**Kick-off: tracked bomb disposal robot**

Army and police disposal teams have asked us for a remotely driven tracked vehicle with a manipulator arm, so that nobody has to walk up to a suspect object. We build to order, about 40 a year. Each team specifies its own radio, brings its own tools and does its own repairs.

**Access**
- Drive through an 800 mm doorway.
- Stand no taller than 1.5 m when driving.
- Load into a van bay 2.2 m long.
- Weigh no more than 270 kg.

**Mobility**
- 1.1 m/s on a road.
- Climb a 30° slope and 120 mm kerbs.
- Straddle debris 140 mm high between the tracks.
- Turn on the spot.

**Handling**
- Lift 16 kg from the ground.
- Hold 16 kg 1.5 m ahead of the tracks, on level ground, without tipping.
- Grip objects up to 80 mm across and turn them over.

**Sight**
- The operator must see the route, the surroundings and the object in hand, also in the dark.

**Power**
- 24 V, to suit the teams' chargers.
- Three hours on a mission, driving for a third of it.
- The battery installation follows EN 62485.
- Batteries must change in the field with hand tools. No single lift may exceed 25 kg, the usual manual-handling limit.

**Safety**
- A stop button on the vehicle removes drive power. Vehicle and arm must then hold still, and the video must stay on.
- Provide three outlets for electrical tools. No single fault may energise one.

**Recovery**
- The teams' hook is of 12 mm stock with a 30 mm throat. It must catch the front of the vehicle and pull 2.5 kN.

**Environment**
- Rain, splashed mud and grit.

Layout, materials, processes and suppliers are open. Please come back with the main choices, the numbers behind them, and anything that you can't meet or can't yet prove.

# The design

## What the loads ask for

I take 240 kg for the vehicle.

- **Slope:** with 16 kg aboard, 30° needs 256 × 9.81 × 0.5 = 1,256 N, plus about 220 N of rolling drag.
- **Turning on the spot:** on tarmac, with 850 mm of ground contact and a friction of 0.7, scrub is 0.7 × 2,354 × 0.85 / 4 = 350 N m. Over 540 mm between belts that is 650 N a side.
- **Arm:** 16 kg at 1.9 m from the boom's pivot gives 298 N m. With about 7 kg of head, 6.5 kg of tilt drive and the boom itself, the total is about 530 N m. The head's pieces as drawn come nearer 9 kg, which adds about 30 N m here and to the overturning and frame moments below.

## Where the vehicle stands, and where the arm stands

The arm wants ground contact far forward. Debris wants a high hull. The van wants a short vehicle.

| Choice | Taken | Alternative, and why it loses |
|---|---|---|
| Tracks | Wheel beam on two 220 mm links; contact moves 227 mm fore and aft | Fixed belt covering both positions: 1,077 mm of contact, 820 N a side to turn |
| Arm support | A-frame that swings from 35° behind upright to 17° ahead of it | Fixed mast: in the forward place it makes the vehicle 2.5 m long; at 8° back it reaches only 1.46 m |
| Reach | Telescopic boom, 500 mm stroke | Elbow: about 220 N m at a joint halfway out, with its drive carried on the arm |
| Energy | Two 12 V batteries | One 24 V battery: about 47 kg in one lift |

With the contact forward, the loaded arm overturns with about 500 N m. The rest of the vehicle, about 200 kg centred an estimated 0.5 m behind the front wheel, resists with 200 × 9.81 × 0.5 = 980 N m. With the contact back, the arm's moment rises to about 600 N m. The beams and wheels, about 40 kg, go back too, so that 0.5 m lever shrinks to 0.5 − 0.227 × 160 / 200 = 0.32 m, which resists with only 200 × 9.81 × 0.32 = 630 N m: a slight slope or a jolt could tip the vehicle. Heavy lifts are therefore done with the contact forward. The controller enforces this: unless both links stand fully forward, it keeps the boom in and the frame at least 8° behind upright. The boom's 500 mm take 29.5 × 9.81 × 0.5 = 145 N m off the 600, and the frame's 0.3 m take 45 × 9.81 × 0.3 = 132 N m off for the whole loaded arm. The 323 N m left stand against 630 much as 500 stand against 980. While boom or frame is further out, the controller locks the links. This shortens the reach over debris by 0.8 m, and the limit has to be tested with 16 kg. Swinging the links back raises the hull side's lower edge from 95 to 162 mm.

## Driving the belts and keeping them on

Each side has a 500 W motor with a two-speed gearbox and a spring brake, then a 20:60 spur pair. Low gear gives 105 N m at the sprocket. At the belt's cord radius of 86 mm that is 1,220 N a side, or 2,440 N in all. High gear gives 1.29 m/s but only about 320 N a side, so turning on the spot needs low gear. At the 150 N m peak the gear teeth carry 2,500 N, or about 195 MPa at the pinion's root, so the gears are of quenched and tempered steel.

The belt has 66 lugs inside and the sprocket 14 pockets, both at 38.6 mm pitch on the cord line. A gas spring pushes the front wheel forward with 2,820 N. The belt leaves that wheel at 46°, so its tension is 2,820 / 1.70 = 1,660 N, above the 1,220 N of rated reverse pull. The nose can retreat 18 mm, which frees 30 mm of belt. A lug needs 32 mm to ride out. A belt 2 mm longer than drawn would use up that margin, so the rear stop needs a shim matched to each belt, which isn't in the model yet.

Bleeding and recharging this nitrogen spring for a belt change would be workshop work, yet the teams do their own repairs. Each nose therefore has an M8 draw stud, which runs back through a lug on the spring tube. A 13 mm spanner, put in from outboard, turns the nut behind that lug and pulls the nose to its rear stop against the charged spring, which frees the same 30 mm. There the spring pushes with 3,060 N; with the bushes' friction I take 3.5 kN, or 96 MPa in the stud. For driving, the nut is run back until 4 mm of stud shows, which leaves the nose its whole travel.

A 4.5 kN screw actuator forms each linkage's diagonal. On its shortest lever of 85 mm it gives 380 N m. Half the loaded weight on the link's 166 mm horizontal lever needs 208 N m, and the pull of the belt's two sloping runs adds an estimated 80 N m.

## The arm, joint by joint

| Joint | Needed | Available |
|---|---|---|
| Frame shift | about 630 N m | 2 × 3,400 N × 0.207 m = 1,400 N m |
| Boom lift | about 560 N m with the 9 kg head | 6,000 N × 0.099 m = 594 N m at the worst end |
| Extension | about 0.86 kN with the 9 kg head, uphill on dry bushes | 0.95 kN |
| Head tilt | 95 N m payload + 27 N m head | 140 N m |
| Roll | load centre up to 115 mm off axis | 18 N m |
| Jaws | 157 N held | 2 × 0.5 × 315 = 315 N |

At full stroke the boom's slide ring and front bush stand about 210 mm apart. With the 9 kg head they carry about 1.6 and 1.9 kN, and at a friction of 0.2 that sets most of the extension force. The inner tube, 65 × 5 mm with a 3 mm deep keyway, sees about 25 MPa there. A bronze key in the keyway stops it turning and ends its outward travel.

The frame's 60 × 40 × 4 mm uprights are weakest at the 35 mm hole for the shift actuators' rod. Even if they shared the whole 630 N m there, they would see about 30 MPa, against the 115 MPa that EN 1999 gives 6061-T6 beside a weld; the weld's fatigue life is still to be worked out. The actuators sit on overhung 20 mm pins: 3,400 N × 18 mm / 785 mm³ = 78 MPa, so these are alloy steel.

The jaws turn endlessly, so their leads pass through a slip ring.

## How forty a year shapes the pieces

Only the belt earns a mould. Most of the rest is cut, folded, turned or milled, and welded where it need not come apart. The pivot bores of links, beams and frame are finished after welding.

| Pieces | Material | Process and what it asks |
|---|---|---|
| Hull sides, belly, decks, electronics box | aluminium 5052-H32 | Laser, folding; generous bend radii, welded seams |
| Frame, beams, links | aluminium 6061-T6 | Sawn, laser cut or milled; pivots reamed or bored after welding |
| Gear cases, tilt housing, collars | aluminium 6061-T6 | Milled; bores reached from open sides |
| Road wheels, idlers | aluminium 6061-T6 | Turned |
| Boom tubes | aluminium 6061-T6 | Drawn tube, ground or honed where it slides |
| Sprockets, spindle, palm, jaws | aluminium 7075-T6 | Milled or turned |
| Drive and tilt shafts, gears | alloy steel 42CrMo4 | Turned; gears hobbed, from quenched and tempered bar |
| Wheel axles, guide and push rods | stainless steel 420 | Turned; push rod from ground tube |
| Pivot bushes, boom key | phosphor bronze | Turned; key milled |
| Boom bushes | acetal (POM) | Turned |
| Belts | rubber NR on a bought aramid ply | Vulcanised in a two-part ring mould |

Motors, actuators, worm set, gas springs, bearings, cameras, lamps and radio are bought. Their mounting sizes must be confirmed against suppliers' drawings before metal is cut.

## Power, cables and the stop circuit

The batteries stand low in the hull. A contactor feeds all drives, and the stop button breaks its coil circuit. Brakes or self-locking screws and worms then hold every axis except, perhaps, the extension, while the radio and cameras stay on the logic supply. The extension's motor has no brake, and its Tr16 × 4 screw locks only above a friction of about 0.09, which grease and jolts can undercut. It needs a brake.

Each tool outlet is shorted and isolated by its own relay. Power reaches it only through a second processor's driver and an arming key. Its bayonet plugs fit no other kind of socket.

Two coiled cables follow the boom. Plugs at the box, the frame, the boom's end and the tool bar let a team change the radio, the whole camera head or the gripper head without rewiring. The box's door carries the boards and lies back with its leads connected.

## Building and servicing it

1. Weld and finish the hull, frame, links and beams.
2. Fit the gearboxes through the hull's top and the output shafts through its sides.
3. Hang the beams, slide on the belts, fit the outer wheels and rails, then charge the gas springs.
4. Install batteries, decks and electronics.
5. Pin on the frame and boom, then add head, camera and cables.

For a battery change, the leads that cross the hatch are unplugged at the box. Ten hatch screws and two strap screws then come out, and the terminals are undone.

For a belt change, the hull is first set on blocks that keep the belts clear of the ground, because the side rail also holds the links on their shafts. The nose is then drawn back. Side rail, outer wheels, the sprocket's outer disc and the idler's end screw come off, and the belt slides out with its idler.

## Check against the brief

| Target | Verdict |
|---|---|
| 800 mm doorway | Met: 699 mm over the side rails |
| 1.5 m driving height | Met: 1.36 m, 1.43 m at the linkage's highest point |
| 2.2 m van bay | Met: 1.93 m, frame back and boom level |
| 270 kg | Met by estimate: 240 kg |
| 1.1 m/s | Met: 1.29 m/s |
| 30° slope | Drive force met; grip and stability to be tested |
| 120 mm kerb | To be tested; above the front wheel's 77 mm axle height. The tail's sloping belt is the surer approach; if the nose must lead, its wheel has to sit higher |
| 140 mm debris | Met with the hull raised: 162 mm |
| Turn on the spot | Met in low gear |
| 16 kg from the ground and at 1.5 m | Reach met at 1.76 m; joint forces met on estimated masses, the boom lift's by only 6 per cent, with the load's centre within 115 mm of the roll axis; tipping to be tested |
| Grip 80 mm, turn over | To be tested: pads open to about 230 mm but are parallel only when closed |
| Sight, also in the dark | Three cameras and three lamps, with a limit on camera tilt when looking sideways. The driving camera has no lamp of its own, so night driving is to be tested; if it fails, the nose needs one |
| 24 V, three hours | 24 V met; time to be tested. 75 Ah × 0.8 / 3 h allows 20 A on average. An hour's driving at the motors' rated 2 × 27 A would take 54 of those 60 Ah, so a load budget comes first |
| EN 62485 | Vent area met: 28 × 0.36 m³/h = 10.1 cm², with 11.4 cm² a side. The contactor, both track motors and the isolator, 72 to 279 mm from the batteries, stand inside the spark distance of 28.8 × ∛(6 cells × 8 × 75) = 441 mm and must be sealed or moved; full assessment to be done |
| 25 kg lift, hand tools | Met: 23.5 kg a battery |
| Stop and tool outlets | Provided; the extension's hold is open, fault analysis and tests to be done |
| Recovery hook | 15 mm under a 22 mm bar; 114 MPa at 2.5 kN, against 303 steel's 190 MPa proof stress; pull to be tested |
| Rain, mud, grit | Seals, wipers and drains fitted, but the road wheels' 6202 bearings must still be specified as sealed; to be tested |
| 40 a year | Met by the processes chosen; one mould |

**Trade-offs and open points**
- At peak torque in reverse, belt pull passes the spring's tension and the nose gives about 9 mm, which frees 15 mm of belt.
- With the frame right back, the boom's tail clears the radio by an estimated 14 mm.
- The controller must keep the lamp off the boom and tilt motor, which has yet to be proved.
- Boom lift, extension and head tilt have only about 5 to 20 per cent in reserve at their worst, on estimated masses. The arm must be weighed; if the lift falls short, it needs a longer lever or a stronger actuator.

The reach limit is the controller's work, and the model that follows only notes it. I won't release the robot until the limit has held in its test with 16 kg.

design.py (build123d, millimetres) builds the pieces and their assembly, and ends with product, the parts list, where each made piece names the folder of its shop programs. Its other words: bodies: what moves as one, the first standing still; joins: how the copies of a body hold; joints: a tree, each at 0 in the pose drawn; stops: copies that meet at the end of a range; loops: pins that close a linkage; couples: gears, screws, belts and cables; rolls: how it runs on the floor; springs: their two ends; cables: drawn only; order: each copy with the way it comes from, and how far; show: about six seconds of the product at work; along: threaded on before the wire is fixed; yearly: how many are made in a year; spec: the ratings, loads, sizes and flows of such a product; drives: what moves each axis; tools: tool points with their payload. Part 1 of 6:

FILE: design.py
"""Tracked bomb disposal robot: a hull hung between two shape-changing belts, an A-frame that swings fore and aft
a telescopic boom with a tilting gripper head, and a pan-and-tilt camera with its lamp. The nose is -y, the robot's left +x."""
from collections import defaultdict
from contextlib import contextmanager
from functools import cache, wraps
from math import acos, atan2, cos, degrees, dist, radians, sin, sqrt, tan, tau

from build123d import *


# ---------------------------------------------------------------- sizes
# Belts and wheels; places in the side view are (y, z)
TRACK_X, BELT_W, BELT_T = 270, 80, 10
CLEATS, CLEAT_H, CLEAT_ROOT, CLEAT_TIP = 33, 12, 26, 17
LUGS, LUG_H, LUG_TIP, LUG_FLANK, LUG_R, LUG_W = 2 * CLEATS, 14, 9, 22, 4, 32  # they ride out of the sprocket only with 32 of slack
POCKET_PLAY, POCKET_FLOOR, POCKET_R, TOOTH_R = 1.5, 1, 5.5, 3  # room at a lug's flanks and tip; radii at a pocket's floor and rim
CORD_LINE, CORD_T, CORD_W = BELT_T / 2, 2, 74  # the belt bends about its cords, where lugs and pockets both have a pitch of 38.6
WHEEL_R, FLANGE_H, FLANGE_IN, FLANGE_OUT = 55, 12, 41, 50
WHEEL_Z = CLEAT_H + BELT_T + WHEEL_R
WHEEL_PITCH, FIRST_WHEEL = 170, -545
WHEEL_Y = [FIRST_WHEEL + k * WHEEL_PITCH for k in range(6)]
IDLER, SPROCKET = (-335, 293), (420, 248)
SPROCKET_R, SPROCKET_W, POCKETS, GUIDE_PCD = 81, 36, 14, 112
HUB_FACE, AXLE_D = 47, 15
BEAM_W, BEAM_H, BEAM_FRONT, BEAM_REAR = 40, 60, -462, 335
BEAM_TOP = WHEEL_Z + BEAM_H / 2
BEAM_RAMP_H, BEAM_RAMP_ANGLE = 12, 30  # lead-ins for the belt's lugs, under the beam's ends and the nose's back
BEAM_RAMP_L = BEAM_RAMP_H / tan(radians(BEAM_RAMP_ANGLE))
NOSE_TRAVEL = (-8, 18)  # a change of shape takes 0 to 16.5; on its rear stop the nose frees 30 of belt, too little to jump a pocket
NOSE_BACK, NOSE_TIP = BEAM_FRONT - NOSE_TRAVEL[1], FIRST_WHEEL - 24
GUIDE_D, GUIDE_SPIGOT, GUIDE_DEPTH, GUIDE_BUSH = 25, 22, 62, (28, 30)
PUSH_ROD_D, PUSH_ROD_WALL, PUSH_ROD_GRIP, PUSH_BUSH, PUSH_BUSH_SPAN = 30, 2, 22, (34, 25), 115
STOP_SCREW_H, STOP_SCREW_L, STOP_SCREW_THREAD = 23, 40, 11
VALVE_AT, VALVE_WAY_D = 12, 9  # the gas spring's charging valve, from the spring's base
WHEEL_FLOAT = 0.8  # room behind each road wheel's floating bearing
SPRING_TUBE_D, SPRING_TUBE_WALL = 40, 4
SPRING_D, SPRING_ROD_D, SPRING_BODY, SPRING_STROKE = 25, 15, 120, 80  # 200 long when free, 190 as fitted
SPRING_Z = BEAM_TOP + SPRING_TUBE_D / 2
DRAW_H, DRAW_EDGE, DRAW_LUG_T, DRAW_STUD_L = 35, 9, 14, 70  # the stud that draws the nose back for a belt change, above the gas spring
DRAW_LUG_REAR = BEAM_FRONT + 2 + DRAW_LUG_T
# Track-shape linkage
LINK_L, LINK_W, LINK_T, LINK_LEAN, LINK_GAP, LINK_SWING = 220, 90, 10, 49, 44.5, 65
WEB_ALONG, WEB_ACROSS = (45, 170), (8, 28)  # off the link's middle, which the shape actuator needs
HIP_D, HIP_BUSH_D = 25, 30
KNEES = [(-290, 152), (50, 152)]
HIPS = [(y + LINK_L * sin(radians(LINK_LEAN)), z + LINK_L * cos(radians(LINK_LEAN))) for y, z in KNEES]
SHAPE_EYE, KNEE_R = (-205, 158), 22
RAIL_D, RAIL_WALL, RAIL_FRONT, RAIL_REAR, SHAFT_END = 42, 3, -255, 300, 304.5
# Pivots
PIVOT_D, EYE_D, RUNNING, SNUG, TIGHT, PIN_TIGHT, BEARING_TIGHT = 20, 12, 0.08, 0.02, 0.05, 0.035, 0.01
BUSH_D, BUSH_L, BUSH_FLANGE, WASHER_T, FORK_W = 25, 9, 2, 3, 46
KEY_L, LONG_KEY_L = 20, 28
# Hull
HULL_X, SIDE_T, BELLY_T, BELLY_R = 195, 8, 5, 8
INSIDE_X = HULL_X - SIDE_T
HULL_FRONT, HULL_REAR, HULL_BOTTOM, HULL_TOP = -325, 552, 100, 336
FLOOR_Z = HULL_BOTTOM + BELLY_T
NOSE_SIZE, NOSE_WALL, NOSE_R = 70, 6, 9
NOSE_FRONT, NOSE_REAR, NOSE_TOP = IDLER[0] - NOSE_SIZE / 2, IDLER[0] + NOSE_SIZE / 2, IDLER[1] + NOSE_SIZE / 2
RIM_T, RIM_LAND, DECK_T, DECK_X = 8, 17, 4, 186
FOAM_T, GASKET_T, SPACER_D, SPACER_HOLE = 3, 2, 8, 7.7  # EPDM sponge, free and as squeezed down onto its spacers
DECK_Z = HULL_TOP + GASKET_T + DECK_T
HATCH, REAR_DECK = (-222, 208), (210, 510)
STUB_PCD, BUMPER_X, BUFFER_H = 50, 163, 15
BUMPER_W, BUMPER_T, BUMPER_GROOVES, BUMPER_GROOVE = 46, 22, (-6.5, 0, 6.5), (3.5, 1.5)
HANDLE_X, HANDLE_W, HANDLE_DROP, HANDLE_WIRE, HANDLE_R, HANDLE_GAP = 67, 118, 54, 8, 18, 0.5
TOW_BAR, TOW_X, TOW_D, TOW_BASE_T = (-342, 362), 95, 18, 8
NOSE_GEAR_X = 161
BATTERY, TERMINAL, BATTERY_Y, TRAY_T = (166, 260, 208), (55, 105), 40, 10
BATTERY_PLAY, BATTERY_PAD_T, BATTERY_PAD_FREE = 4.5, 7, 10  # foam fills the room beside and over the cases, which may be 2 off their size
TERMINAL_Z, TERMINAL_LEAD = FLOOR_Z + BATTERY[2] - 30, (0, -32, -26)  # a post's foot, and from there the mouth of its fused terminal
STRAP_Z = FLOOR_Z + BATTERY[2] + BATTERY_PAD_T
PILLAR_Y = [BATTERY_Y + s * (BATTERY[1] / 2 + 13) for s in (-1, 1)]
POWER_Y, POWER_GEAR = -190, {"Track controller": (-75, 150, 42), "Contactor": (52, 64, 75), "Main fuse": (132, 50, 34)}  # x, screw spacing, height
AERIAL, SOCKET_H, POST_D, POST_L = (176, 533), 88, 25, 225
ISOLATOR_AT, SIDE_PLUG, CHARGE_AT = (70, 460), (20, 270), (-60, 528)
VENTS, VENT_D = [(90, 298), (145, 298)], 32  # 11 cm2 in each side wall for the batteries' gas, to EN 62485
# Track drive
DRIVE_MODULE, PINION_TEETH, GEAR_TEETH, GEAR_W, PINION_W = 2, 20, 60, 20, 22
PINION_KEYWAY, MOTOR_SPIGOT = (16, 5, 2.3), 45  # bore, and the width and depth of its DIN 6885 keyway
MOTOR_OFFSET, MOTOR_ANGLE = DRIVE_MODULE * (PINION_TEETH + GEAR_TEETH) / 2, 225
MOTOR_AT = (MOTOR_OFFSET * cos(radians(MOTOR_ANGLE)), MOTOR_OFFSET * sin(radians(MOTOR_ANGLE)))
CASE_BACK, CASE_FLOOR, CASE_R, CASE_BORE, MOTOR_PCD = 142, 160, 78, 127, 62
CASE_SCREWS, CASE_FIXINGS, CASE_DOWELS = ([(71 * cos(radians(a)), 71 * sin(radians(a))) for a in angles] for angles in ((0, 45, 90, 135, 180, 270), (15, 165), (30, 150)))
CASE_DOWEL_D, HOUSING_D = 6, 162
OUTER_BEARING_X, SEAL_X = 206, 226
# Electronics box
BOX_X, BOX_FRONT, BOX_REAR, BOX_H, BOX_T, BOX_R, BOX_END_T = 155, 228, 326, 268, 3, 4, 10
DOOR_X, DOOR_H, DOOR_FRAME_T, DOORWAY_X, DOORWAY_Z = BOX_X + 11, BOX_H + 11, 8, 147, (26, 258)
BOX_Y, DOOR_Y = (BOX_FRONT + BOX_REAR) / 2, BOX_REAR + DOOR_FRAME_T + GASKET_T
BOX_SCREWS = [(x, y) for x in (-20, 120) for y in (-32, 32)]
BOX_PORT, PORT_D, GROMMET_HOLE, GROMMET_TIGHT = (-90, 0), 22, 26, 0.8
BOX_PLUGS = [(-120, 228), (-64, 228), (-20, 228), (-125, 180), (-95, 180), (-65, 180), (-110, 40), (110, 40), (60, 228)]
MULTIPOLES, MULTIPOLE_D = (0, 1, 8), 32  # the plugs of the head (31 cores and a screen), the camera head (18) and the radio (12)
CAMERA_SOCKET, TOOL_SOCKET = 3, 5  # each is the only one of its kind in the box's wall
ARMING_KEY_Z, BREATHER_Z = 130, 75  # in the box's right wall
DOOR_COLUMNS, DOOR_ROWS = (-160, -96, -32, 32, 96, 160), (13, 100, 186, 273)
CAN_AT, CAN_SCREWS = (280, 165), (-30, 30)
DRIVER_BOARD, CONTROL_BOARD, BOARD_T, BOARD_EDGE, STANDOFF_D, STANDOFF_L = (92, 70), (180, 70), 1.6, 4.5, 4.2, 10
DRIVERS_AT, CONTROL_AT = [(x, z) for z in (64, 141) for x in (-98, 0, 98)], (35, 218)
MOTOR_PLUG_X, BRAKE_PLUG_X, TOOL_FEED_X, ARMING_PLUG_X, TOOL_PLUGS_X = 28, 29, -30, -13, (-37, -10, 26)  # plugs on the boards
BUS_PLUGS_X, POT_PLUGS_X, ENCODER_PLUG_X, LAMP_PLUGS_X = (-31, -20), (-9, 1), 15, (52, 70)
SERVICE_LOOP = (45, 225)  # heights at which the door's leads turn
FUSE_BLOCK_AT, FUSE_BLOCK_SCREWS = (-102, 204), (-35, 35)
# A-frame, in its own frame: origin on the hull pivot, z along it
FRAME_PIVOT, FRAME_LEAN, FRAME_RANGE = (-275, 366), 8, (-27, 25)  # back to 35 behind upright, where the boom's tail clears box and radio by 14 at any lift
FRAME_X, TUBE_W, TUBE_D, TUBE_WALL, TUBE_R, TIE_D = 220, 40, 60, 4, 6, 16
EAR_H, EAR_T, FOOT_X, LUG_T = 36, 20, 158, 10
BRACE_Z, BEND_Z, TIE_Z, CROWN_Z, CROWN_L, LEG_LEAN = 245, 290, 455, 598, 220, 21
UPRIGHT_X, FRAME_L = FRAME_X - TUBE_W / 2, CROWN_Z + TUBE_D + EAR_H
LUG_OFFSET = EAR_T / 2 + BUSH_FLANGE + 0.5 + LUG_T / 2
LIFT_FOOT, SHIFT_FOOT, SHIFT_X, ANCHOR_D = (-96, 66), (394, 398), 242, 35
ANCHOR_X, ANCHOR_BORE, ANCHOR_GRIP = SHIFT_X - 18, PIVOT_D, 33
ROD_D, ACTUATOR_TUBE, ACTUATOR_MOTOR = 29, 440, 82
BULKHEAD_Z, BULKHEAD_REACH, LINE_PLUG_L, LEAD_D = 535, 55, 56, 6
LEAD_LOOP = [(115, 555), (35, 490), (-60, 445), (-145, 455), (-200, 515)]  # the leads from box to frame hang long enough for the frame right forward
# Boom, in its own frame: z runs forward along its axis from above the pivot, y is up
BOOM_PITCH, BOOM_RISE, LIFT_RANGE, LIFT_S, LIFT_DROP = 6, 60, (-49, 61), 180, 70
OUTER_D, OUTER_WALL, OUTER_REAR, OUTER_FRONT, TUBE_PLAY = 80, 4, -115, 680, 0.4
INNER_D, INNER_WALL, INNER_REAR, EXTENSION = 65, 5, -45, (0, 500)
COLLAR_X, COLLAR_T, COLLAR_SCREW_X, COLLAR_GAP, FRONT_S = 58, 40, 50, 1, 525
COLLARS, COLLAR_PIN_D, BUSH_SCREW_S = (0, LIFT_S, FRONT_S), 8, OUTER_FRONT - 12
BUSH_LIP, WIPER_T, WIPER_TIGHT, WIPER_CUP_D = 3, 3, 0.4, 85
TOP_EAR_X = COLLAR_X + 0.5 + BUSH_FLANGE + EAR_T / 2
BOOM_GRIP = 2 * (TOP_EAR_X + EAR_T / 2 + BUSH_FLANGE + 0.25)
BOOM_KEY_W, BOOM_KEY_L, BOOM_KEY_PLAY, KEYWAY_DEPTH, KEY_SEAT = 10, 32, 0.1, 3, 52
TAIL_D, TAIL_WALL, TAIL_L, TAIL_SPIGOT, TAIL_FLANGE, TAIL_SLEEVE, CAP_L, TAIL_PCD, TAIL_GRIP = 125, 4, 40, 22, 4, 24, 154, 44, 42
TAIL_RING, TAIL_GROOVE, TAIL_RING_AT, TAIL_DRAIN = (112, 3), (112.2, 4), -18, 48  # O-ring's bore and cord, squeezed by a fifth; its groove's root and width
CARRIER_REAR, NUT_PCD, CARRIER_PIN_D, COUPLING_PIN_D = INNER_REAR - 31, 38, 8, 4
TILT_S, DRUM_R, DRUM_X, DRUM_BACK, DRUM_BORE, COVER_PCD, BOOM_FLANGE_T = 795, 58, 42, 85, 100, 107, 10
INNER_FRONT = TILT_S - DRUM_BACK - BOOM_FLANGE_T
FLANGE_SCREWS = [(x, y) for x in (-31, 31) for y in (-39, 39)]
WORM_BACK, WORM_RATIO, TILT_SHAFT_D, TILT_MOTOR_SHAFT = 60, 30, 25, (10, 22)
WORM_SPIGOT, WORM_SHIM = 2.5, 0.5
TILT_MOTOR_SCREWS = [(-35, -20), (35, -20), (-36, -79), (36, -79)]
# Head, in its own frame: z runs forward from the tilt axis, y is up
HEAD_PITCH, TILT_RANGE = 4, (-90, 90)
BAR_W, BAR_H, BAR_WALL, BAR_R, BAR_TOP, BAR_REAR, BAR_FRONT = 100, 50, 4, 5, -70, 72, 473
BAR_MID, CHEEK_T, CHEEK_STUDS, CHEEK_STUD_D, HUB_PCD = BAR_TOP - BAR_H / 2, 8, (95, 150), 16, 66
ROLL_H, ROLL_MODULE, ROLL_TEETH, ROLL_PINION_TEETH, ROLL_GEAR_W = -6, 1.5, 48, 32, 12
ROLL_KEYWAY, SPINDLE_KEYWAY = (12, 4, 1.8), (45, 6, 1.6)  # bore, and the width and depth of its DIN 6885 keyway
SPINDLE_KEY, SPINDLE_KEY_SUNK = (18, 6, 4), 2.5  # length, width and height
WRIST_DOWELS, WRIST_DOWEL_D, ROLL_MOTOR_WALL, ROLL_MOTOR_SPIGOT = [(-27, -47), (27, -47)], 8, 6, 25
ROLL_MOTOR_H = ROLL_H + ROLL_MODULE * (ROLL_TEETH + ROLL_PINION_TEETH) / 2
WRIST_W, WRIST_T, WRIST_FRONT, WRIST_REAR, STAY_T, FOOT_SCREW_X = 78, 12, 442, 382, 292, 16
HOOD_T, HOOD_FRONT_H, HOOD_SLOPE, HOOD_L, HOOD_BACK, HOOD_SCREW_H = 2, 93, 12, 184, 320, -22
HEAD_CAMERA, HEAD_LAMPS, FACE_SCREW = (-10, 64), [(24, 42), (24, 70)], (-33, 74)
WRIST_CAN_D, WRIST_CAN_WALL, WRIST_CAN = 72, 2.5, (160, 335)
GUARD_H, GUARD_FRONT, GUARD_DROP, GUARD_T, GUARD_R, GUARD_SCREW_X = ROLL_MOTOR_H + 28, 413, 54, 2, 3, 30
PALM_D, PALM_T, PALM_X, JAW_T, JAW_H, JAW_W, JAW_L, JAW_OPEN = 76, 452, 25, 500, 22, 32, 125, 62
PALM_SCREWS = [(x, y) for x in (-30, 30) for y in (-8, 8)]
JAW_PIN_D, JAW_BORE, CRANK_T, JAW_ROD_D, JAW_ACTUATOR_L = 8, 8.03, 9.5, 12, 180
JAW_THROW = JAW_H * tan(radians(JAW_OPEN / 2))
# Camera head, heights from the boom's axis
PAN_X, CAMERA_H, CAMERA_D, CAMERA_FACE, BEZEL_PCD, HEAD_SHAFT_D = 144, 11, 78, 54, 68, 12
ARM_TOP, CUP_H, YOKE_H, YOKE_T, POST_X, POST_T = -112, 36, -74, 12, 40, 34
LAMP, LAMP_H = (74, 52, 118), 56

PITCH = {3: 0.5, 4: 0.7, 5: 0.8, 6: 1.0, 8: 1.25, 10: 1.5, 12: 1.0, 16: 1.0, 22: 1.0, 32: 1.5}  # ISO coarse; fine from M12, for plugs and noses
BEARINGS = {6001: (12, 28, 8), 6202: (15, 35, 11), 6004: (20, 42, 12), 6005: (25, 47, 12), 6205: (25, 52, 15), 6206: (30, 62, 16), 6809: (45, 58, 7), 7203: (17, 40, 12)}
OTHER_BEARINGS = {6004: ("C4 deep groove", 69), 6206: ("deep groove", 200), 6809: ("deep groove", 40), 7203: ("angular contact", 65)}  # kind and grams
FLOATING = 6205  # the drive shaft's inner bearing slides into an H7 seat
# bearings that are pressed on their shafts first slide into H7 seats; the idler's rings turn under their load, in P7 seats that grip to 80 C
SEAT_TIGHT = {FLOATING: 0, 6206: 0, 6005: 0, 7203: 0, 6004: 0.03}
SEATS = {number: (outside - SEAT_TIGHT.get(number, BEARING_TIGHT), width) for number, (_, outside, width) in BEARINGS.items()}
DOWEL_SEATS = {4: 3.99, 8: 7.98}  # undersize reamers for the m6 pins that only their fit holds
SIDES = {"left": 1, "right": -1}
X, Y, Z = Vector(1, 0, 0), Vector(0, 1, 0), Vector(0, 0, 1)
UPWARD = (Align.CENTER, Align.CENTER, Align.MIN)

ALU, SHEET, STRONG_ALU = "aluminium 6061-T6", "aluminium 5052-H32", "aluminium 7075-T6"
STAINLESS, TURNING_STAINLESS, BRONZE = "stainless steel 304", "stainless steel 303", "phosphor bronze"
STEEL, STRONG_STAINLESS = "alloy steel 42CrMo4", "stainless steel 420"  # both bought quenched and tempered
GREEN, OLIVE, BLACK, CHARCOAL = "#2f3d1c paint", "#56633f paint", "#1d1e21 paint", "#2f3033 paint"
ANODISED, PURPLE, RED = "#222326 anodised", "#7a5573 anodised", "#d2382a anodised"
BRIGHT, ZINC, DARK_STEEL, RUBBER = "stainless steel", "zinc steel", "blackened steel", "black rubber"

# ---------------------------------------------------------------- the parts list, and features that many pieces share
pieces, threads = {}, []


def listed(name, entry):
    """Enters a piece in the parts list, with the threads that its function cuts."""
    pieces[name] = entry

    def enter(make):
        @cache
        @wraps(make)
        def build():
            threads.clear()
            part = make()
            if threads:
                entry["threads"] = list(threads)
            return part
        build.title, build.entry = name, entry
        return build
    return enter


def made(name, material, finish):
    return listed(name, {"folder": name.lower().replace(" ", "_"), "material": material, "finish": finish})


def bought(name, what, finish, grams, material="aluminium", **more):
    return listed(name, {"bought": what, "finish": finish, "material": material, "grams": grams, **more})


def circle_of(pcd, count, z=0, start=0, centre=(0, 0)):
    angles = [radians(start) + k * tau / count for k in range(count)]
    return [(centre[0] + pcd / 2 * cos(a), centre[1] + pcd / 2 * sin(a), z) for a in angles]


def half_section(*corners):
    """The half section of a turned piece, from corners (diameter, z) or (diameter, z, chamfer)."""
    spots, points = [Vector(c[0] / 2, 0, c[1]) for c in corners], []
    for k, (corner, spot) in enumerate(zip(corners, spots)):
        neighbours = spots[k - 1], spots[(k + 1) % len(spots)]
        points += [spot + (n - spot).normalized() * corner[2] for n in neighbours] if len(corner) > 2 else [spot]
    return Face(Wire.make_polygon(points))


def both_ends(half):
    """The corners of a turned piece that is the same on both sides of z = 0."""
    return [*half, *[(d, -z, *edge) for d, z, *edge in reversed(half)]]


def wrap_angles(circles):
    """Outward directions of the straight runs of a band round circles (u, v, radius), listed anticlockwise."""
    return [atan2(b[1] - a[1], b[0] - a[0]) - acos((a[2] - b[2]) / dist(a[:2], b[:2])) for a, b in zip(circles, [*circles[1:], circles[0]])]


def wrapped(*circles):
    """The face inside a taut band round circles (u, v, radius), listed anticlockwise; radius 0 is a corner."""
    angles, edges = wrap_angles(circles), []
    rim = lambda c, a: (c[0] + c[2] * cos(a), c[1] + c[2] * sin(a))
    for k, c in enumerate(circles):
        before, after = angles[k - 1], angles[k]
        if c[2]:
            edges.append(Edge.make_three_point_arc(rim(c, before), rim(c, before + (after - before) % tau / 2), rim(c, after)))
        edges.append(Edge.make_line(rim(c, after), rim(circles[(k + 1) % len(circles)], after)))
    return Face(Wire(edges))


def boss(points, way, d, length, mode=Mode.ADD):
    with Locations(*[Plane(Vector(p), z_dir=way) for p in points]):
        Cylinder(d / 2, length, align=UPWARD, mode=mode)


def drill(mouths, way, d, depth):
    boss(mouths, way, d, depth, Mode.SUBTRACT)


def seat(mouths, way, d, depth, lead=0.5):
    """A bore that fits, with a lead-in chamfer at its mouth."""
    drill(mouths, way, d, depth)
    with Locations(*[Plane(Vector(p), z_dir=way) for p in mouths]):
        Cone(d / 2 + lead, d / 2, lead, align=UPWARD, mode=Mode.SUBTRACT)


def drilled_seat(mouth, way, d, depth):
    """A seat that ends in the drill's point."""
    seat([mouth], way, d, depth)
    with Locations(Plane(mouth + way * depth, z_dir=way)):
        Cone(d / 2, 0, 0.3 * d, align=UPWARD, mode=Mode.SUBTRACT)


def thread(starts, way, d, length, male=False, pitch=0):
    threads.extend({"male": male, "d": d, "pitch": pitch or PITCH[d], "from": list(Vector(p)), "to": list(Vector(p) + Vector(way) * length)} for p in starts)


def tap_through(mouths, way, d, thickness, pitch=0):
    drill(mouths, way, d, thickness)
    thread(mouths, way, d, thickness, pitch=pitch)


def tap(mouths, way, d, reach):
    """Blind tapped holes for screws that go in by reach: two pitches more of thread, and two more of core hole."""
    tap_through(mouths, way, d, reach + 2 * PITCH[d])
    drill(mouths, way, round(d - PITCH[d], 1), reach + 4 * PITCH[d])


def stud(root, way, d, length, pitch=0):
    boss([root], way, d, length)
    thread([root], way, d, length, male=True, pitch=pitch)


def block(x, y, z, mode=Mode.ADD):
    """A block between the two values of each of x, y and z."""
    with Locations(tuple(sum(pair) / 2 for pair in (x, y, z))):
        Box(*(abs(b - a) for a, b in (x, y, z)), mode=mode)


def box_section(w, h, wall, radius):
    with BuildSketch() as section:
        RectangleRounded(w, h, radius)
        RectangleRounded(w - 2 * wall, h - 2 * wall, radius - wall, mode=Mode.SUBTRACT)
    return section.sketch


def key_seat(d, z, length, w=8, depth=4):
    """Seat for a DIN 6885 key in a shaft along z, on its +x side."""
    with BuildSketch(Plane.YZ.offset(d / 2 - depth)) as slot:
        with Locations((0, z)):
            SlotOverall(length, w, rotation=90)
    extrude(slot.sketch, depth + 1, mode=Mode.SUBTRACT)


def keyway(d, z0, z1, w=8, depth=3.3):
    """DIN 6885 keyway through a hub along z, on its +x side."""
    block((0, d / 2 + depth), (-w / 2, w / 2), (z0, z1), Mode.SUBTRACT)


def gear_face(module, teeth, backlash=0.12):
    """A 20 degree involute spur gear with a tooth on +x."""
    pitch_r = module * teeth / 2
    base, tip, root = pitch_r * cos(radians(20)), pitch_r + module, pitch_r - 1.25 * module
    involute = lambda r: tan(acos(min(base / r, 1))) - acos(min(base / r, 1))
    half = lambda r: (tau * module / 4 - backlash) / (2 * pitch_r) + involute(pitch_r) - involute(r)
    start, edges = max(base, root), []
    radii = [start + (tip - start) * f for f in (0, 0.1, 0.3, 0.6, 1)]
    for k in range(teeth):
        flank = lambda r, side, n=k: (r * cos(n * tau / teeth + side * half(r)), r * sin(n * tau / teeth + side * half(r)))
        edges += [Edge.make_spline([Vector(flank(r, side)) for r in radii]) for side in (-1, 1)]
        edges += [Edge.make_three_point_arc(flank(tip, -1), flank(tip, 0), flank(tip, 1)), Edge.make_three_point_arc(flank(root, 1), flank(root, 0, k + 0.5), flank(root, -1, k + 1))]
        edges += [Edge.make_line(flank(root, side), flank(start, side)) for side in (-1, 1) if start > root]
    return Face(Wire.combine(edges)[0])


def plain_ring(outside, bore, length):
    with BuildPart() as ring:
        Cylinder(outside / 2, length, align=UPWARD)
        Hole(bore / 2)
    return ring.part


def tapped_rod(d, length, screw, reach):
    """A round bar along z, about its middle, tapped at both ends."""
    with BuildPart() as rod:
        Cylinder(d / 2, length)
        for s in (1, -1):
            tap([(0, 0, s * length / 2)], Z * -s, screw, reach)
    return rod.part


# ---------------------------------------------------------------- standard parts
@cache
def make_screw(kind, d, length):
    with BuildPart() as screw:
        if kind == "Cap":  # ISO 4762
            head, top, key = {3: 5.5, 4: 7, 5: 8.5, 6: 10, 8: 13}[d], d, {3: 2.5, 4: 3, 5: 4, 6: 5, 8: 6}[d]
            crown = [(d, 0), (head, 0), (head, top, d / 10)]
        elif kind == "Button":  # ISO 7380
            head, top, key = {3: 5.7, 4: 7.6, 5: 9.5, 6: 10.5, 8: 14}[d], 0.55 * d, {3: 2, 4: 2.5, 5: 3, 6: 4, 8: 5}[d]
            crown = [(d, 0), (head, 0), (head, 0.15 * top), (0.85 * head, 0.55 * top), (0.5 * head, top)]
        else:  # ISO 4026
            top, key, crown = 0, d / 2, [(d, 0)]
        revolve(half_section((0, -length), (d, -length, min(0.12 * d, 0.6)), *crown, (0, top)))
        with BuildSketch(Plane.XY.offset(top)):
            RegularPolygon(key / 2, 6, major_radius=False)
        extrude(amount=-0.4 * d, mode=Mode.SUBTRACT)
    return screw.part


@cache
def make_bearing_ring(number, ring):
    bore, outside, width = BEARINGS[number]
    race = bore + 0.32 * (outside - bore)
    fit, land, play = (bore, race, 0) if ring == "inner" else (outside, race + 0.6, 0.05)
    near, far, row = width / 3 - play, 2 * width / 3 + play, land + (outside - bore) / 8
    with BuildPart() as part:
        revolve(half_section((fit, 0), (land, 0), (land, near), (row, near), (row, far), (land, far), (land, width), (fit, width)))
    return part.part


@cache
def make_dowel(d, length):
    with BuildPart() as dowel:
        revolve(half_section((0, 0), (d, 0, d / 10), (d, length, d / 10), (0, length)))
    return dowel.part


def hexagon_nut(d, across, height):
    with BuildPart() as nut:
        with BuildSketch():
            RegularPolygon(across / 2, 6, major_radius=False)
        extrude(amount=height)
        tap_through([Z * 0], Z, d, height)
    return nut.part


@listed("Nut", {"bought": "ISO4032 M4", "finish": BRIGHT})
def make_nut():
    return hexagon_nut(4, 7, 3.2)


@bought("Panel nut", "panel nut M12 x 1", "brass", 3, "brass")
def make_panel_nut():
    return hexagon_nut(12, 17, 3)


@bought("Large panel nut", "panel nut M22 x 1", "brass", 12, "brass")
def make_large_panel_nut():
    return hexagon_nut(PORT_D, 27, 5)


@listed("E-clip", {"bought": "DIN6799 9"})
def make_e_clip():
    with BuildPart() as clip:
        with BuildSketch():
            Circle(9.25)
            Circle(4.5, mode=Mode.SUBTRACT)
            Rectangle(10, 7.6, align=(Align.MIN, Align.CENTER), mode=Mode.SUBTRACT)
        extrude(amount=1.1)
    return clip.part


def parallel_key(length, w=8, h=7):
    with BuildPart() as key:
        with BuildSketch(Plane.YZ):
            SlotOverall(length, w, rotation=90)
        extrude(amount=h)
    return key.part


@bought("Key", f"parallel key DIN 6885 A 8 x 7 x {KEY_L}", "steel", 8, "steel")
def make_key():
    return parallel_key(KEY_L)


@bought("Long key", f"parallel key DIN 6885 A 8 x 7 x {LONG_KEY_L}", "steel", 12, "steel")
def make_long_key():
    return parallel_key(LONG_KEY_L)


@bought("Plug", "sealed keyed circular plug and panel socket, M12 x 1 hybrid, two poles of 12 A and four for signals", "brass", 45, "brass")
def make_plug():
    with BuildPart() as plug:
        revolve(half_section((0, 0), (19, 0), (19, 4), (14, 4), (14, 8), (18, 8, 1), (18, 20, 1), (15, 20), (15, 34), (10, 44), (0, 44)))
        stud((0, 0, 0), -Z, 12, 6)
    return plug.part


def moulded_plug():
    with BuildPart() as plug:
        revolve(half_section((0, 0), (17, 0), (17, 4), (12, 4), (12, 7), (15, 7, 1), (15, 19, 1), (13, 19), (13, 34), (8, 44), (0, 44)))
        stud((0, 0, 0), -Z, 12, 6)
    return plug.part


@bought("Signal plug", "sealed circular plug and panel socket, M12 x 1 A-coded, eight poles of 2 A", "black plastic", 30, "brass")
def make_signal_plug():
    return moulded_plug()


@bought("Jaw plug", "sealed circular plug and panel socket, M12 x 1 A-coded, five poles of 4 A", "black plastic", 30, "brass")
def make_jaw_plug():
    return moulded_plug()


@bought("Small plug", "sealed keyed circular plug and panel socket, M8 x 1, 3 A: three poles for a lamp, four for a camera", "black plastic", 12, "brass")
def make_small_plug():
    with BuildPart() as plug:
        revolve(half_section((0, 0), (11, 0), (11, 3), (8, 3), (8, 5), (10, 5, 0.5), (10, 14, 0.5), (9, 14), (9, 24), (6, 30), (0, 30)))
        stud((0, 0, 0), -Z, 8, 6, pitch=1)
    return plug.part


TOOL_PLUG = "sealed three-lug bayonet plug and panel socket, four poles of 5 A, on an M12 x 1 bush"


def bayonet_plug():  # for the tool circuits alone: it mates with no other connector on the robot
    with BuildPart() as plug:
        revolve(half_section((0, 0), (19, 0), (19, 3), (15, 3), (15, 6), (18, 6, 1), (18, 24, 1), (12, 24), (12, 36), (8, 44), (0, 44)))
        for way in circle_of(2, 3):
            boss([Z * 12], way, 4, 10.5)
        stud((0, 0, 0), -Z, 12, 6)
    return plug.part


@bought("Tool plug", TOOL_PLUG, "brass", 40, "brass")
def make_tool_plug():
    return bayonet_plug()


@bought("Black tool plug", f"{TOOL_PLUG}, black chromed", DARK_STEEL, 40, "brass")
def make_black_tool_plug():
    return bayonet_plug()


@bought("Head plug", "sealed keyed push-pull plug and panel socket, M22 x 1, 22 poles of 5 A", "#4f5443 paint", 60)
def make_head_plug():
    with BuildPart() as plug:
        revolve(half_section((0, 0), (27, 0), (27, 4), (19, 4), (19, 7), (23, 7, 1), (23, 24, 1), (19, 24), (19, 34), (13, 44), (0, 44)))
        stud((0, 0, 0), -Z, PORT_D, 6)
    return plug.part


@bought("Multipole plug", "sealed keyed bayonet plug and jam-nut socket, MIL-DTL-26482 insert 18-32, 32 poles of 7.5 A", "#4f5443 paint", 110)
def make_multipole_plug():  # each cable's are keyed differently
    with BuildPart() as plug:
        revolve(half_section((0, 0), (42, 0), (42, 3), (29, 3), (29, 8), (36, 8, 1), (36, 22, 1), (28, 22), (28, 34), (18, 44), (0, 44)))
        stud((0, 0, 0), -Z, MULTIPOLE_D, 6)
    return plug.part


@bought("Multipole nut", "jam nut M32 x 1.5", "#4f5443 paint", 5)
def make_multipole_nut():
    return hexagon_nut(MULTIPOLE_D, 36, 3)


@bought("Line plug", "sealed keyed in-line plug and socket, two poles of 12 A and six for signals", "brass", 38, "brass")
def make_line_plug():
    half = [(18, 7, 1), (14, 7), (14, 19), (10, LINE_PLUG_L / 2), (LEAD_D, LINE_PLUG_L / 2)]
    with BuildPart() as plug:
        revolve(half_section(*both_ends(half)))
    return plug.part


# ---------------------------------------------------------------- pieces that all pivots share
def flanged_bush(pin, outside):
    """Its bore is left large by what it closes as it is pressed in."""
    bore, flange = pin + TIGHT, outside + 7
    with BuildPart() as bush:
        revolve(half_section((bore, -BUSH_L), (outside + TIGHT, -BUSH_L, 0.5), (outside + TIGHT, 0), (flange, 0), (flange, BUSH_FLANGE), (bore, BUSH_FLANGE, 0.5)))
    return bush.part


@made("Pivot bush", BRONZE, "bronze")
def make_pivot_bush():
    return flanged_bush(PIVOT_D, BUSH_D)


@made("Hip bush", BRONZE, "bronze")
def make_hip_bush():
    return flanged_bush(HIP_D, HIP_BUSH_D)


@made("End washer", STAINLESS, BRIGHT)
def make_end_washer():
    return plain_ring(26, 9, WASHER_T)


@made("Hub washer", STAINLESS, BRIGHT)
def make_hub_washer():
    return plain_ring(38, 9, WASHER_T)


def clip_end(grip):
    """The end of an actuator's pin, with the groove for a DIN 6799 9 clip."""
    d = EYE_D - RUNNING
    return [(d, grip + 0.2), (9, grip + 0.2), (9, grip + 1.5), (d, grip + 1.5), (d, grip + 5, 1), (0, grip + 5)]


@made("Clevis pin", STRONG_STAINLESS, BRIGHT)
def make_clevis_pin():
    with BuildPart() as pin:
        revolve(half_section((0, -3), (18, -3, 0.5), (18, 0), (EYE_D - RUNNING, 0), *clip_end(FORK_W)))
    return pin.part


def pivot_pin(length, pressed=0):
    """pressed: the length under its head that is a press fit."""
    d = PIVOT_D - RUNNING
    neck = [(PIVOT_D + PIN_TIGHT, 0), (PIVOT_D + PIN_TIGHT, pressed - 0.5)] if pressed else []
    with BuildPart() as pin:
        revolve(half_section((0, -4), (28, -4, 1), (28, 0), *neck, (d, pressed), (d, length, 1), (0, length)))
        tap([(0, 0, length)], -Z, 8, 13)
    return pin.part


@made("Frame pin", TURNING_STAINLESS, BRIGHT)
def make_frame_pin():
    return pivot_pin(2 * LUG_OFFSET + LUG_T)


@made("Boom pin", TURNING_STAINLESS, BRIGHT)
def make_boom_pin():
    return pivot_pin(BOOM_GRIP)


# ---------------------------------------------------------------- hull
def deck_screws(span, z):
    front, rear = span[0] + 8, span[1] - 8
    rows = round((rear - front) / 140)
    sides = [(s * (DECK_X - 8), front + k * (rear - front) / rows, z) for s in (1, -1) for k in range(rows + 1)]
    return sides + [(0, front, z), (0, rear, z)]


HANDLE_SCREWS, BUMPER_SCREWS, NOSE_GEAR_SCREWS = (-36, 36), (-16, 16), (-19, 19)
HANDLE_Z = IDLER[1] - 10
TOW_SCREWS = [(s * TOW_X, y) for s in (1, -1) for y in (-15, 15)]
TOW_END_SCREWS = [(s * 122, -10) for s in (1, -1)]


@made("Hull side", SHEET, GREEN)
def make_hull_side():
    land, (ear_y, ear_z) = 5, SHIFT_FOOT
    with BuildPart() as side:
        with BuildSketch(Plane.YZ) as outline:
            Polygon((HULL_FRONT - land, HULL_BOTTOM - land), (HULL_REAR + land, HULL_BOTTOM - land), (HULL_REAR + land, HULL_TOP), (NOSE_FRONT - land, HULL_TOP),
                    (NOSE_FRONT - land, IDLER[1] - 45), (HULL_FRONT - land, IDLER[1] - 90), align=None)
            fillet([v for v in outline.vertices() if v.X < 0 or v.Y < HULL_TOP], 16)
            add(wrapped((ear_y - 75, HULL_TOP, 0), (ear_y + 60, HULL_TOP, 0), (ear_y, ear_z, 29)))
            with Locations(SPROCKET):
                Circle(CASE_BORE / 2 + 0.25, mode=Mode.SUBTRACT)
            with Locations(SHIFT_FOOT):
                Circle(ANCHOR_D / 2 + 0.1, mode=Mode.SUBTRACT)
        extrude(amount=SIDE_T / 2, both=True)
        drill([(SIDE_T / 2, *hip) for hip in HIPS], -X, HIP_D, SIDE_T)
        drill([(SIDE_T / 2, *IDLER)], -X, PIVOT_D, SIDE_T)
        for holes, d in ((CASE_SCREWS + CASE_FIXINGS, 6.6), (CASE_DOWELS, CASE_DOWEL_D)):
            drill([(SIDE_T / 2, SPROCKET[0] + u, SPROCKET[1] + v) for u, v in holes], -X, d, SIDE_T)
        tap_through([(SIDE_T / 2, *vent) for vent in VENTS], -X, VENT_D, SIDE_T)
        tap_through([(SIDE_T / 2, y, z) for y, z, _ in circle_of(STUB_PCD, 4, start=45, centre=IDLER)], -X, 8, SIDE_T)
        tap_through([(SIDE_T / 2, *SIDE_PLUG)], -X, 12, SIDE_T)
    return side.part


@made("Belly", SHEET, GREEN)
def make_belly():
    with BuildPart() as belly:
        with BuildSketch(Plane.YZ) as section:
            nose, tail = NOSE_TOP - NOSE_SIZE, HULL_TOP - RIM_T
            Polygon((HULL_FRONT, nose), (HULL_FRONT, HULL_BOTTOM), (HULL_REAR, HULL_BOTTOM), (HULL_REAR, tail), (HULL_REAR - BELLY_T, tail),
                    (HULL_REAR - BELLY_T, FLOOR_Z), (HULL_FRONT + BELLY_T, FLOOR_Z), (HULL_FRONT + BELLY_T, nose), align=None)
            fillet(section.vertices().group_by(Axis.Y)[1], BELLY_R)
            fillet(section.vertices().group_by(Axis.Y)[0], BELLY_R + BELLY_T)
        extrude(amount=INSIDE_X, both=True)
    return belly.part


@made("Nose tube", ALU, GREEN)
def make_nose_tube():
    half = NOSE_SIZE / 2
    with BuildPart() as tube:
        extrude(Plane.YZ * box_section(NOSE_SIZE, NOSE_SIZE, NOSE_WALL, NOSE_R), INSIDE_X, both=True)
        for s in (1, -1):
            tap_through([(s * HANDLE_X + x, -half, HANDLE_Z - IDLER[1]) for x in HANDLE_SCREWS], Y, 6, NOSE_WALL)
            tap_through([(s * BUMPER_X, -half, z) for z in BUMPER_SCREWS], Y, 6, NOSE_WALL)
            tap_through([(s * NOSE_GEAR_X + x, 20, half) for x in NOSE_GEAR_SCREWS], -Z, 4, NOSE_WALL)
        tap_through([(x, y + TOW_BAR[0] - IDLER[0], half) for x, y in TOW_SCREWS + TOW_END_SCREWS], -Z, 6, NOSE_WALL)
        tap_through([(0, -half, BUFFER_H)], Y, 6, NOSE_WALL)
    return tube.part


@made("Hull rim", SHEET, GREEN)
def make_hull_rim():
    with BuildPart() as rim:
        block((-INSIDE_X, INSIDE_X), (NOSE_REAR - 10, HULL_REAR), (-RIM_T, 0))
        for span in (HATCH, REAR_DECK):
            with BuildSketch():
                with Locations((0, sum(span) / 2)):
                    RectangleRounded(2 * (DECK_X - RIM_LAND), span[1] - span[0] - 2 * RIM_LAND, 6)
            extrude(amount=-RIM_T, mode=Mode.SUBTRACT)
            tap_through(deck_screws(span, 0), -Z, 5, RIM_T)
        tap_through([(*CHARGE_AT, 0)], -Z, 12, RIM_T)
    return rim.part


def deck_plate(span, thickness, window=False):
    with BuildPart() as plate:
        with BuildSketch():
            with Locations((0, sum(span) / 2)):
                RectangleRounded(2 * DECK_X, span[1] - span[0], 6)
                if window:
                    RectangleRounded(2 * (DECK_X - RIM_LAND), span[1] - span[0] - 2 * RIM_LAND, 6, mode=Mode.SUBTRACT)
        extrude(amount=thickness)
        drill(deck_screws(span, 0), Z, SPACER_HOLE if window else 5.5, thickness)
    return plate.part


@made("Hatch gasket", "foam", RUBBER)
def make_hatch_gasket():
    return deck_plate(HATCH, FOAM_T, window=True)


@made("Deck gasket", "foam", RUBBER)
def make_deck_gasket():
    return deck_plate(REAR_DECK, FOAM_T, window=True)


@bought("Gasket spacer", "spacer ring 5.3 x 8 x 2", BRIGHT, 0.5, "stainless steel")
def make_gasket_spacer():
    return plain_ring(SPACER_D, 5.3, GASKET_T)


@made("Battery hatch", SHEET, GREEN)
def make_battery_hatch():
    return deck_plate(HATCH, DECK_T)


@made("Rear deck", SHEET, GREEN)
def make_rear_deck():
    with BuildPart() as deck:
        add(deck_plate(REAR_DECK, DECK_T))
        drill([(x, BOX_Y + y, 0) for x, y in BOX_SCREWS], Z, 6.6, DECK_T)
        drill([(BOX_PORT[0], BOX_Y, 0)], Z, GROMMET_HOLE, DECK_T)
        drill([(*ISOLATOR_AT, DECK_T)], -Z, PORT_D + 0.4, DECK_T)
    return deck.part


@bought("Grommet", "cable grommet 22 for a 26 hole", RUBBER, 4, "rubber EPDM")
def make_grommet():
    with BuildPart() as grommet:
        revolve(half_section((PORT_D, -3, 1), (PORT_D + 10, -3, 1), (PORT_D + 10, 0), (GROMMET_HOLE + GROMMET_TIGHT, 0), (GROMMET_HOLE + GROMMET_TIGHT, DECK_T, 0.5), (PORT_D, DECK_T)))
    return grommet.part


def lug(width, height, radius, bore, thickness):
    """A welded lug about its bore; its foot lies height below."""
    with BuildPart() as plate:
        extrude(Plane.YZ * wrapped((-width / 2, -height, 0), (width / 2, -height, 0), (0, 0, radius)), thickness / 2, both=True)
        drill([(-thickness / 2, 0, 0)], X, bore, thickness)
    return plate.part


@made("Hull lug", ALU, GREEN)
def make_hull_lug():
    return lug(52, FRAME_PIVOT[1] - HULL_TOP, 22, PIVOT_D, LUG_T)


@made("Anchor rod", ALU, BLACK)
def make_anchor_rod():
    with BuildPart() as rod:
        Cylinder(ANCHOR_D / 2, 2 * ANCHOR_X)
        for s in (1, -1):
            seat([Z * s * ANCHOR_X], Z * -s, ANCHOR_BORE, 40)
    return rod.part


@made("Anchor pin", STEEL, ZINC)
def make_anchor_pin():
    with BuildPart() as pin:
        revolve(half_section((0, -36), (ANCHOR_BORE + PIN_TIGHT, -36, 1), (ANCHOR_BORE + PIN_TIGHT, 0), (30, 0), (30, 3, 0.5), (PIVOT_D - RUNNING, 3),
                             (PIVOT_D - RUNNING, ANCHOR_GRIP, 0.5), (0, ANCHOR_GRIP)))
        tap([Z * ANCHOR_GRIP], -Z, 8, 13)
    return pin.part


@made("Aerial socket", ALU, GREEN)
def make_aerial_socket():
    with BuildPart() as socket:
        revolve(half_section((0, 0), (36, 0), (36, SOCKET_H, 1), (POST_D + 0.2, SOCKET_H, 0.5), (POST_D + 0.2, SOCKET_H - 50), (0, SOCKET_H - 50)))
        tap_through([(0, 18, SOCKET_H - 25)], -Y, 6, 7)
    return socket.part


@made("Aerial post", ALU, BLACK)
def make_aerial_post():
    with BuildPart() as post:
        Cylinder(POST_D / 2, POST_L, align=UPWARD)
        tap([(0, 0, POST_L)], -Z, 10, 16)
    return post.part


@bought("Whip aerial", "ground-plane whip aerial, 50 ohm, M10 stud", "#2a2b2e paint", 260, "steel")
def make_whip_aerial():
    with BuildPart() as aerial:
        revolve(half_section((0, 0), (28, 0), (28, 22, 2), (17, 22), (15, 75), (0, 75)))
        stud((0, 0, 0), -Z, 10, 16)
        boss([(0, 0, 70)], (sin(radians(6)), 0, cos(radians(6))), 4, 480)
        for way, length in ((X, 95), (-X, 165), (Y, 95), (-Y, 140)):
            boss([(0, 0, 12)], way, 7, length)
    return aerial.part


@bought("Video aerial", "patch aerial on a stem, 50 ohm, M10 stud", "#2a2b2e paint", 240, "plastic")
def make_video_aerial():
    with BuildPart() as aerial:
        block((-30, 30), (-15, 15), (225, 295))
        fillet(aerial.edges(), 5)
        revolve(half_section((0, 0), (24, 0), (24, 20), (8, 30), (8, 226), (0, 226)))
        stud((0, 0, 0), -Z, 10, 16)
    return aerial.part


@made("Handle", STAINLESS, BRIGHT)
def make_handle():
    """A closed loop of rod, butt welded where it lies on its plate."""
    with BuildPart() as handle:
        with BuildLine():
            half = [(HANDLE_GAP / 2, 0), (HANDLE_W / 2, 0), (HANDLE_W / 2, -HANDLE_DROP)]
            FilletPolyline(*half, *[(-x, y) for x, y in reversed(half)], radius=HANDLE_R)
        with BuildSketch(Plane.YZ.offset(HANDLE_GAP / 2)):
            Circle(HANDLE_WIRE / 2)
        sweep()
    return handle.part


@made("Handle plate", STAINLESS, BRIGHT)
def make_handle_plate():
    with BuildPart() as plate:
        with BuildSketch():
            with Locations((0, 5)):
                RectangleRounded(92, 28, 3)
        extrude(amount=3)
        drill([(x, 0, 0) for x in HANDLE_SCREWS], Z, 6.6, 3)
    return plate.part


@made("Nose bumper", ALU, GREEN)
def make_nose_bumper():
    with BuildPart() as bumper:
        with BuildSketch(Plane.YZ) as section:
            Rectangle(64, BUMPER_T, align=(Align.CENTER, Align.MIN))
            fillet(section.vertices().group_by(Axis.Y)[-1], 9)
        extrude(amount=BUMPER_W / 2, both=True)
        width, depth = BUMPER_GROOVE
        for y in BUMPER_GROOVES:
            block((-BUMPER_W, BUMPER_W), (y - width / 2, y + width / 2), (BUMPER_T - depth, BUMPER_T), Mode.SUBTRACT)
        drill([(0, y, BUMPER_T) for y in BUMPER_SCREWS], -Z, 6.6, BUMPER_T)
        drill([(0, y, BUMPER_T) for y in BUMPER_SCREWS], -Z, 11, 4)
    return bumper.part


@bought("Nose buffer", "rubber buffer 24 x 12 with M6 stud", RUBBER, 12, "steel")
def make_nose_buffer():
    with BuildPart() as buffer:
        revolve(half_section((0, 0), (24, 0), (24, 12, 2), (0, 12)))
        stud((0, 0, 0), -Z, 6, 10)
    return buffer.part


@made("Tow base", ALU, PURPLE)
def make_tow_base():
    with BuildPart() as base:
        with BuildSketch():
            RectangleRounded(264, 48, 4)
        extrude(amount=TOW_BASE_T)
        drill([(x, y, 0) for x, y in TOW_SCREWS + TOW_END_SCREWS], Z, 6.6, TOW_BASE_T)
    return base.part


@made("Tow block", ALU, PURPLE)
def make_tow_block():
    foot = NOSE_TOP + TOW_BASE_T - TOW_BAR[1]
    with BuildPart() as holder:
        block((-12, 12), (-23, 23), (foot, 16))
        chamfer(holder.edges().filter_by(Axis.X).group_by(Axis.Z)[-1], 2)
        seat([(12, 0, 0)], -X, TOW_D, 24)
        drill([(0, y, 16) for _, y in TOW_SCREWS[:2]], -Z, 6.6, 16 - foot)
        drill([(0, y, 16) for _, y in TOW_SCREWS[:2]], -Z, 11, 6)
        tap_through([Z * 16], -Z, 6, 8)
    return holder.part


@made("Tow bar", TURNING_STAINLESS, BRIGHT)
def make_tow_bar():
    end, shoulder, d = TOW_X + 24, TOW_X - 12, TOW_D - RUNNING
    with BuildPart() as bar:
        revolve(half_section((0, -end), (d, -end, 1), (d, -shoulder), (22, -shoulder), (22, shoulder), (d, shoulder), (d, end, 1), (0, end)))
    return bar.part


@bought("Driving camera", "sealed driving camera 12 V 2 W with foot", OLIVE, 280)
def make_driving_camera():
    with BuildPart() as camera:
        block((-25, 25), (-22, 24), (0, 4))
        block((-10, 10), (-22, 6), (4, 22))
        boss([(0, 10, 44)], -Y, 56, 42)
        drill([(0, -32, 44)], Y, 44, 6)
        boss([(0, -26, 44)], -Y, 20, 4)
        drill([(x, 20, 0) for x in NOSE_GEAR_SCREWS], Z, 4.5, 4)
    return camera.part

@bought("Tool junction", "sealed junction box for two separate tool circuits, two M12 entries", "#6b4a38 paint", 190)
def make_tool_junction():
    with BuildPart() as junction:
        block((-25, 25), (-20, 12), (0, 62))
        fillet(junction.edges().filter_by(Axis.Y).group_by(Axis.Z)[-1], 8)
        block((-25, 25), (12, 24), (0, 4))
        tap([(0, -20, z) for z in (20, 44)], Y, 12, 6)
        drill([(x, 20, 0) for x in NOSE_GEAR_SCREWS], Z, 4.5, 4)
    return junction.part


# ---------------------------------------------------------------- supply and electronics
@made("Battery tray", SHEET, GREEN)
def make_battery_tray():
    with BuildPart() as tray:
        block((-180, 180), (POWER_Y - 50, PILLAR_Y[1] + 16), (0, TRAY_T))
        with BuildSketch():
            with Locations((0, BATTERY_Y)):
                RectangleRounded(2 * (BATTERY[0] + BATTERY_PLAY), BATTERY[1] + 2 * BATTERY_PLAY, 10)
        extrude(amount=TRAY_T, mode=Mode.SUBTRACT)
        tap_through([(x + s * span / 2, POWER_Y, TRAY_T) for x, span, _ in POWER_GEAR.values() for s in (1, -1)], -Z, 5, TRAY_T)
        tap_through([(0, y, TRAY_T) for y in PILLAR_Y], -Z, 8, TRAY_T)
    return tray.part


@made("Battery liner", "foam", RUBBER)
def make_battery_liner():
    with BuildPart() as liner:
        with BuildSketch():
            RectangleRounded(2 * (BATTERY[0] + BATTERY_PLAY), BATTERY[1] + 2 * BATTERY_PLAY, 10)
            RectangleRounded(2 * (BATTERY[0] - 1), BATTERY[1] - 2, 5, mode=Mode.SUBTRACT)
        extrude(amount=TRAY_T)
    return liner.part


@bought("Battery pillar", "hexagon spacer M8 x 205, male and female", "zinc steel", 225, "steel")
def make_battery_pillar():
    height = STRAP_Z - FLOOR_Z - TRAY_T
    with BuildPart() as pillar:
        with BuildSketch():
            RegularPolygon(6.5, 6, major_radius=False)
        extrude(amount=height)
        stud((0, 0, 0), -Z, 8, TRAY_T - 0.5)
        tap([(0, 0, height)], -Z, 8, 12)
    return pillar.part


@made("Battery strap", STAINLESS, BRIGHT)
def make_battery_strap():
    with BuildPart() as strap:
        with BuildSketch():
            RectangleRounded(50, PILLAR_Y[1] - PILLAR_Y[0] + 15, 8)
        extrude(amount=4)
        drill([(0, y - BATTERY_Y, 0) for y in PILLAR_Y], Z, 9, 4)
    return strap.part


@made("Battery pad", "foam", RUBBER)
def make_battery_pad():
    with BuildPart() as pad:
        Box(50, BATTERY[1] - 20, BATTERY_PAD_FREE, align=UPWARD)
    return pad.part


@bought("Battery", "AGM lead battery 12 V 75 Ah with two lifting handles", "dark grey plastic", 23500, "plastic")
def make_battery():
    with BuildPart() as battery:
        with BuildSketch():
            RectangleRounded(*BATTERY[:2], 6)
        extrude(amount=BATTERY[2])
        for s in (1, -1):
            block((25, BATTERY[0] / 2), (s * 80, s * BATTERY[1] / 2), (BATTERY[2] - 30, BATTERY[2]), Mode.SUBTRACT)
            boss([(TERMINAL[0], s * TERMINAL[1], BATTERY[2] - 30)], Z, 16, 18)
            block((-48, 48), (s * 10, s * 72), (BATTERY[2] - 28, BATTERY[2]), Mode.SUBTRACT)
            boss([(-48, s * 41, BATTERY[2] - 6)], X, 10, 96)
    return battery.part


@bought("Terminal fuse", "insulated right-angle battery terminal clamp with 150 A bolt-on fuse and 25 mm2 cable lug", "red plastic", 95, "plastic")
def make_terminal_fuse():
    """It leads the cable down the battery's face, clear of the cross shaft."""
    _, y, z = TERMINAL_LEAD
    with BuildPart() as terminal:
        block((-12, 12), (y - 6, 12), (1, 24))
        chamfer(terminal.edges().filter_by(Axis.X).group_by(Axis.Y)[0].sort_by(Axis.Z)[-1], 12)
        block((-9, 9), (y - 6, y + 6), (z, 1))
        drill([Z * 0], Z, 16, 18)
    return terminal.part


def power_unit(name, depth):
    """A cased unit on a foot with two screw holes."""
    _, span, height = POWER_GEAR[name]
    with BuildPart() as unit:
        block((8 - span / 2, span / 2 - 8), (-depth / 2, depth / 2), (0, height))
        fillet(unit.edges().filter_by(Axis.Z), 4)
        block((-6 - span / 2, span / 2 + 6), (-12, 12), (0, 5))
        drill([(s * span / 2, 0, 0) for s in (1, -1)], Z, 5.5, 5)
    return unit.part


@bought("Track controller", "two-channel DC motor controller 24 V 2 x 60 A with brake, gear and encoder ports", "black paint", 900)
def make_track_controller():
    return power_unit("Track controller", 90)


@bought("Contactor", "DC contactor 24 V 150 A", "black plastic", 480, "plastic")
def make_contactor():
    return power_unit("Contactor", 56)


@bought("Main fuse", "fuse holder with 100 A main, 40 A arm, 10 A charge and 10 A logic fuses and a negative bar", "black plastic", 160, "plastic")
def make_main_fuse():
    return power_unit("Main fuse", 84)


def panel_switch(panel, head, body):
    """A sealed switch with an M22 x 1 bush."""
    with BuildPart() as switch:
        revolve(half_section((0, 0), (34, 0), (34, 8, 1), (18, 8), (18, 14), (head, 14), (head, 26, 4), (0, 26)))
        stud((0, 0, 0), -Z, PORT_D, panel + body)
    return switch.part


@bought("Isolator", "key isolator switch 24 V 150 A", "red plastic", 140, "plastic")
def make_isolator():
    return panel_switch(DECK_T, 28, 40)


@bought("Stop button", "emergency stop button 22 mm, two break contacts", "red plastic", 60, "plastic")
def make_stop_button():
    return panel_switch(BOX_END_T, 40, 30)


@bought("Arming key", "sealed key switch 22 mm, 24 V 4 A", "black plastic", 70, "plastic")
def make_arming_key():
    return panel_switch(BOX_T, 24, 28)


@made("Box wall", SHEET, OLIVE)
def make_box_wall():
    half = (BOX_REAR - BOX_FRONT) / 2
    with BuildPart() as wall:
        with BuildSketch() as section:
            Rectangle(2 * BOX_X, 2 * half)
            with Locations((0, BOX_T)):
                Rectangle(2 * (BOX_X - BOX_T), 2 * half, mode=Mode.SUBTRACT)
            fillet(section.vertices().group_by(Axis.Y)[1], BOX_R)
            fillet(section.vertices().group_by(Axis.Y)[0], BOX_R + BOX_T)
        extrude(amount=BOX_H)
        for number, (x, z) in enumerate(BOX_PLUGS):
            drill([(x, -half, z)], Y, MULTIPOLE_D + 0.25 if number in MULTIPOLES else 12.2, BOX_T)
        drill([(-BOX_X, 0, ARMING_KEY_Z)], X, PORT_D + 0.25, BOX_T)
        drill([(-BOX_X, 0, BREATHER_Z)], X, 12.2, BOX_T)
        drill([(BOX_X, CAN_AT[0] - BOX_Y + y, CAN_AT[1]) for y in CAN_SCREWS], -X, 4.5, BOX_T)
    return wall.part


@made("Box end", SHEET, OLIVE)
def make_box_end():
    half = (BOX_REAR - BOX_FRONT) / 2
    with BuildPart() as end:
        block((BOX_T - BOX_X, BOX_X - BOX_T), (BOX_T - half, half), (0, BOX_END_T))
        fillet(end.edges().filter_by(Axis.Z).group_by(Axis.Y)[0], BOX_R + 1)
        tap_through([(*BOX_PORT, BOX_END_T)], -Z, PORT_D, BOX_END_T)
        tap_through([(x, y, BOX_END_T) for x, y in BOX_SCREWS], -Z, 6, BOX_END_T)
    return end.part


def board_holes(size, centre=(0, 0)):
    columns = (-1, 0, 1) if size == CONTROL_BOARD else (-1, 1)
    return [(centre[0] + a * (size[0] / 2 - BOARD_EDGE), centre[1] + b * (size[1] / 2 - BOARD_EDGE)) for a in columns for b in (-1, 1)]


STANDOFFS = [p for at in DRIVERS_AT for p in board_holes(DRIVER_BOARD, at)] + board_holes(CONTROL_BOARD, CONTROL_AT)
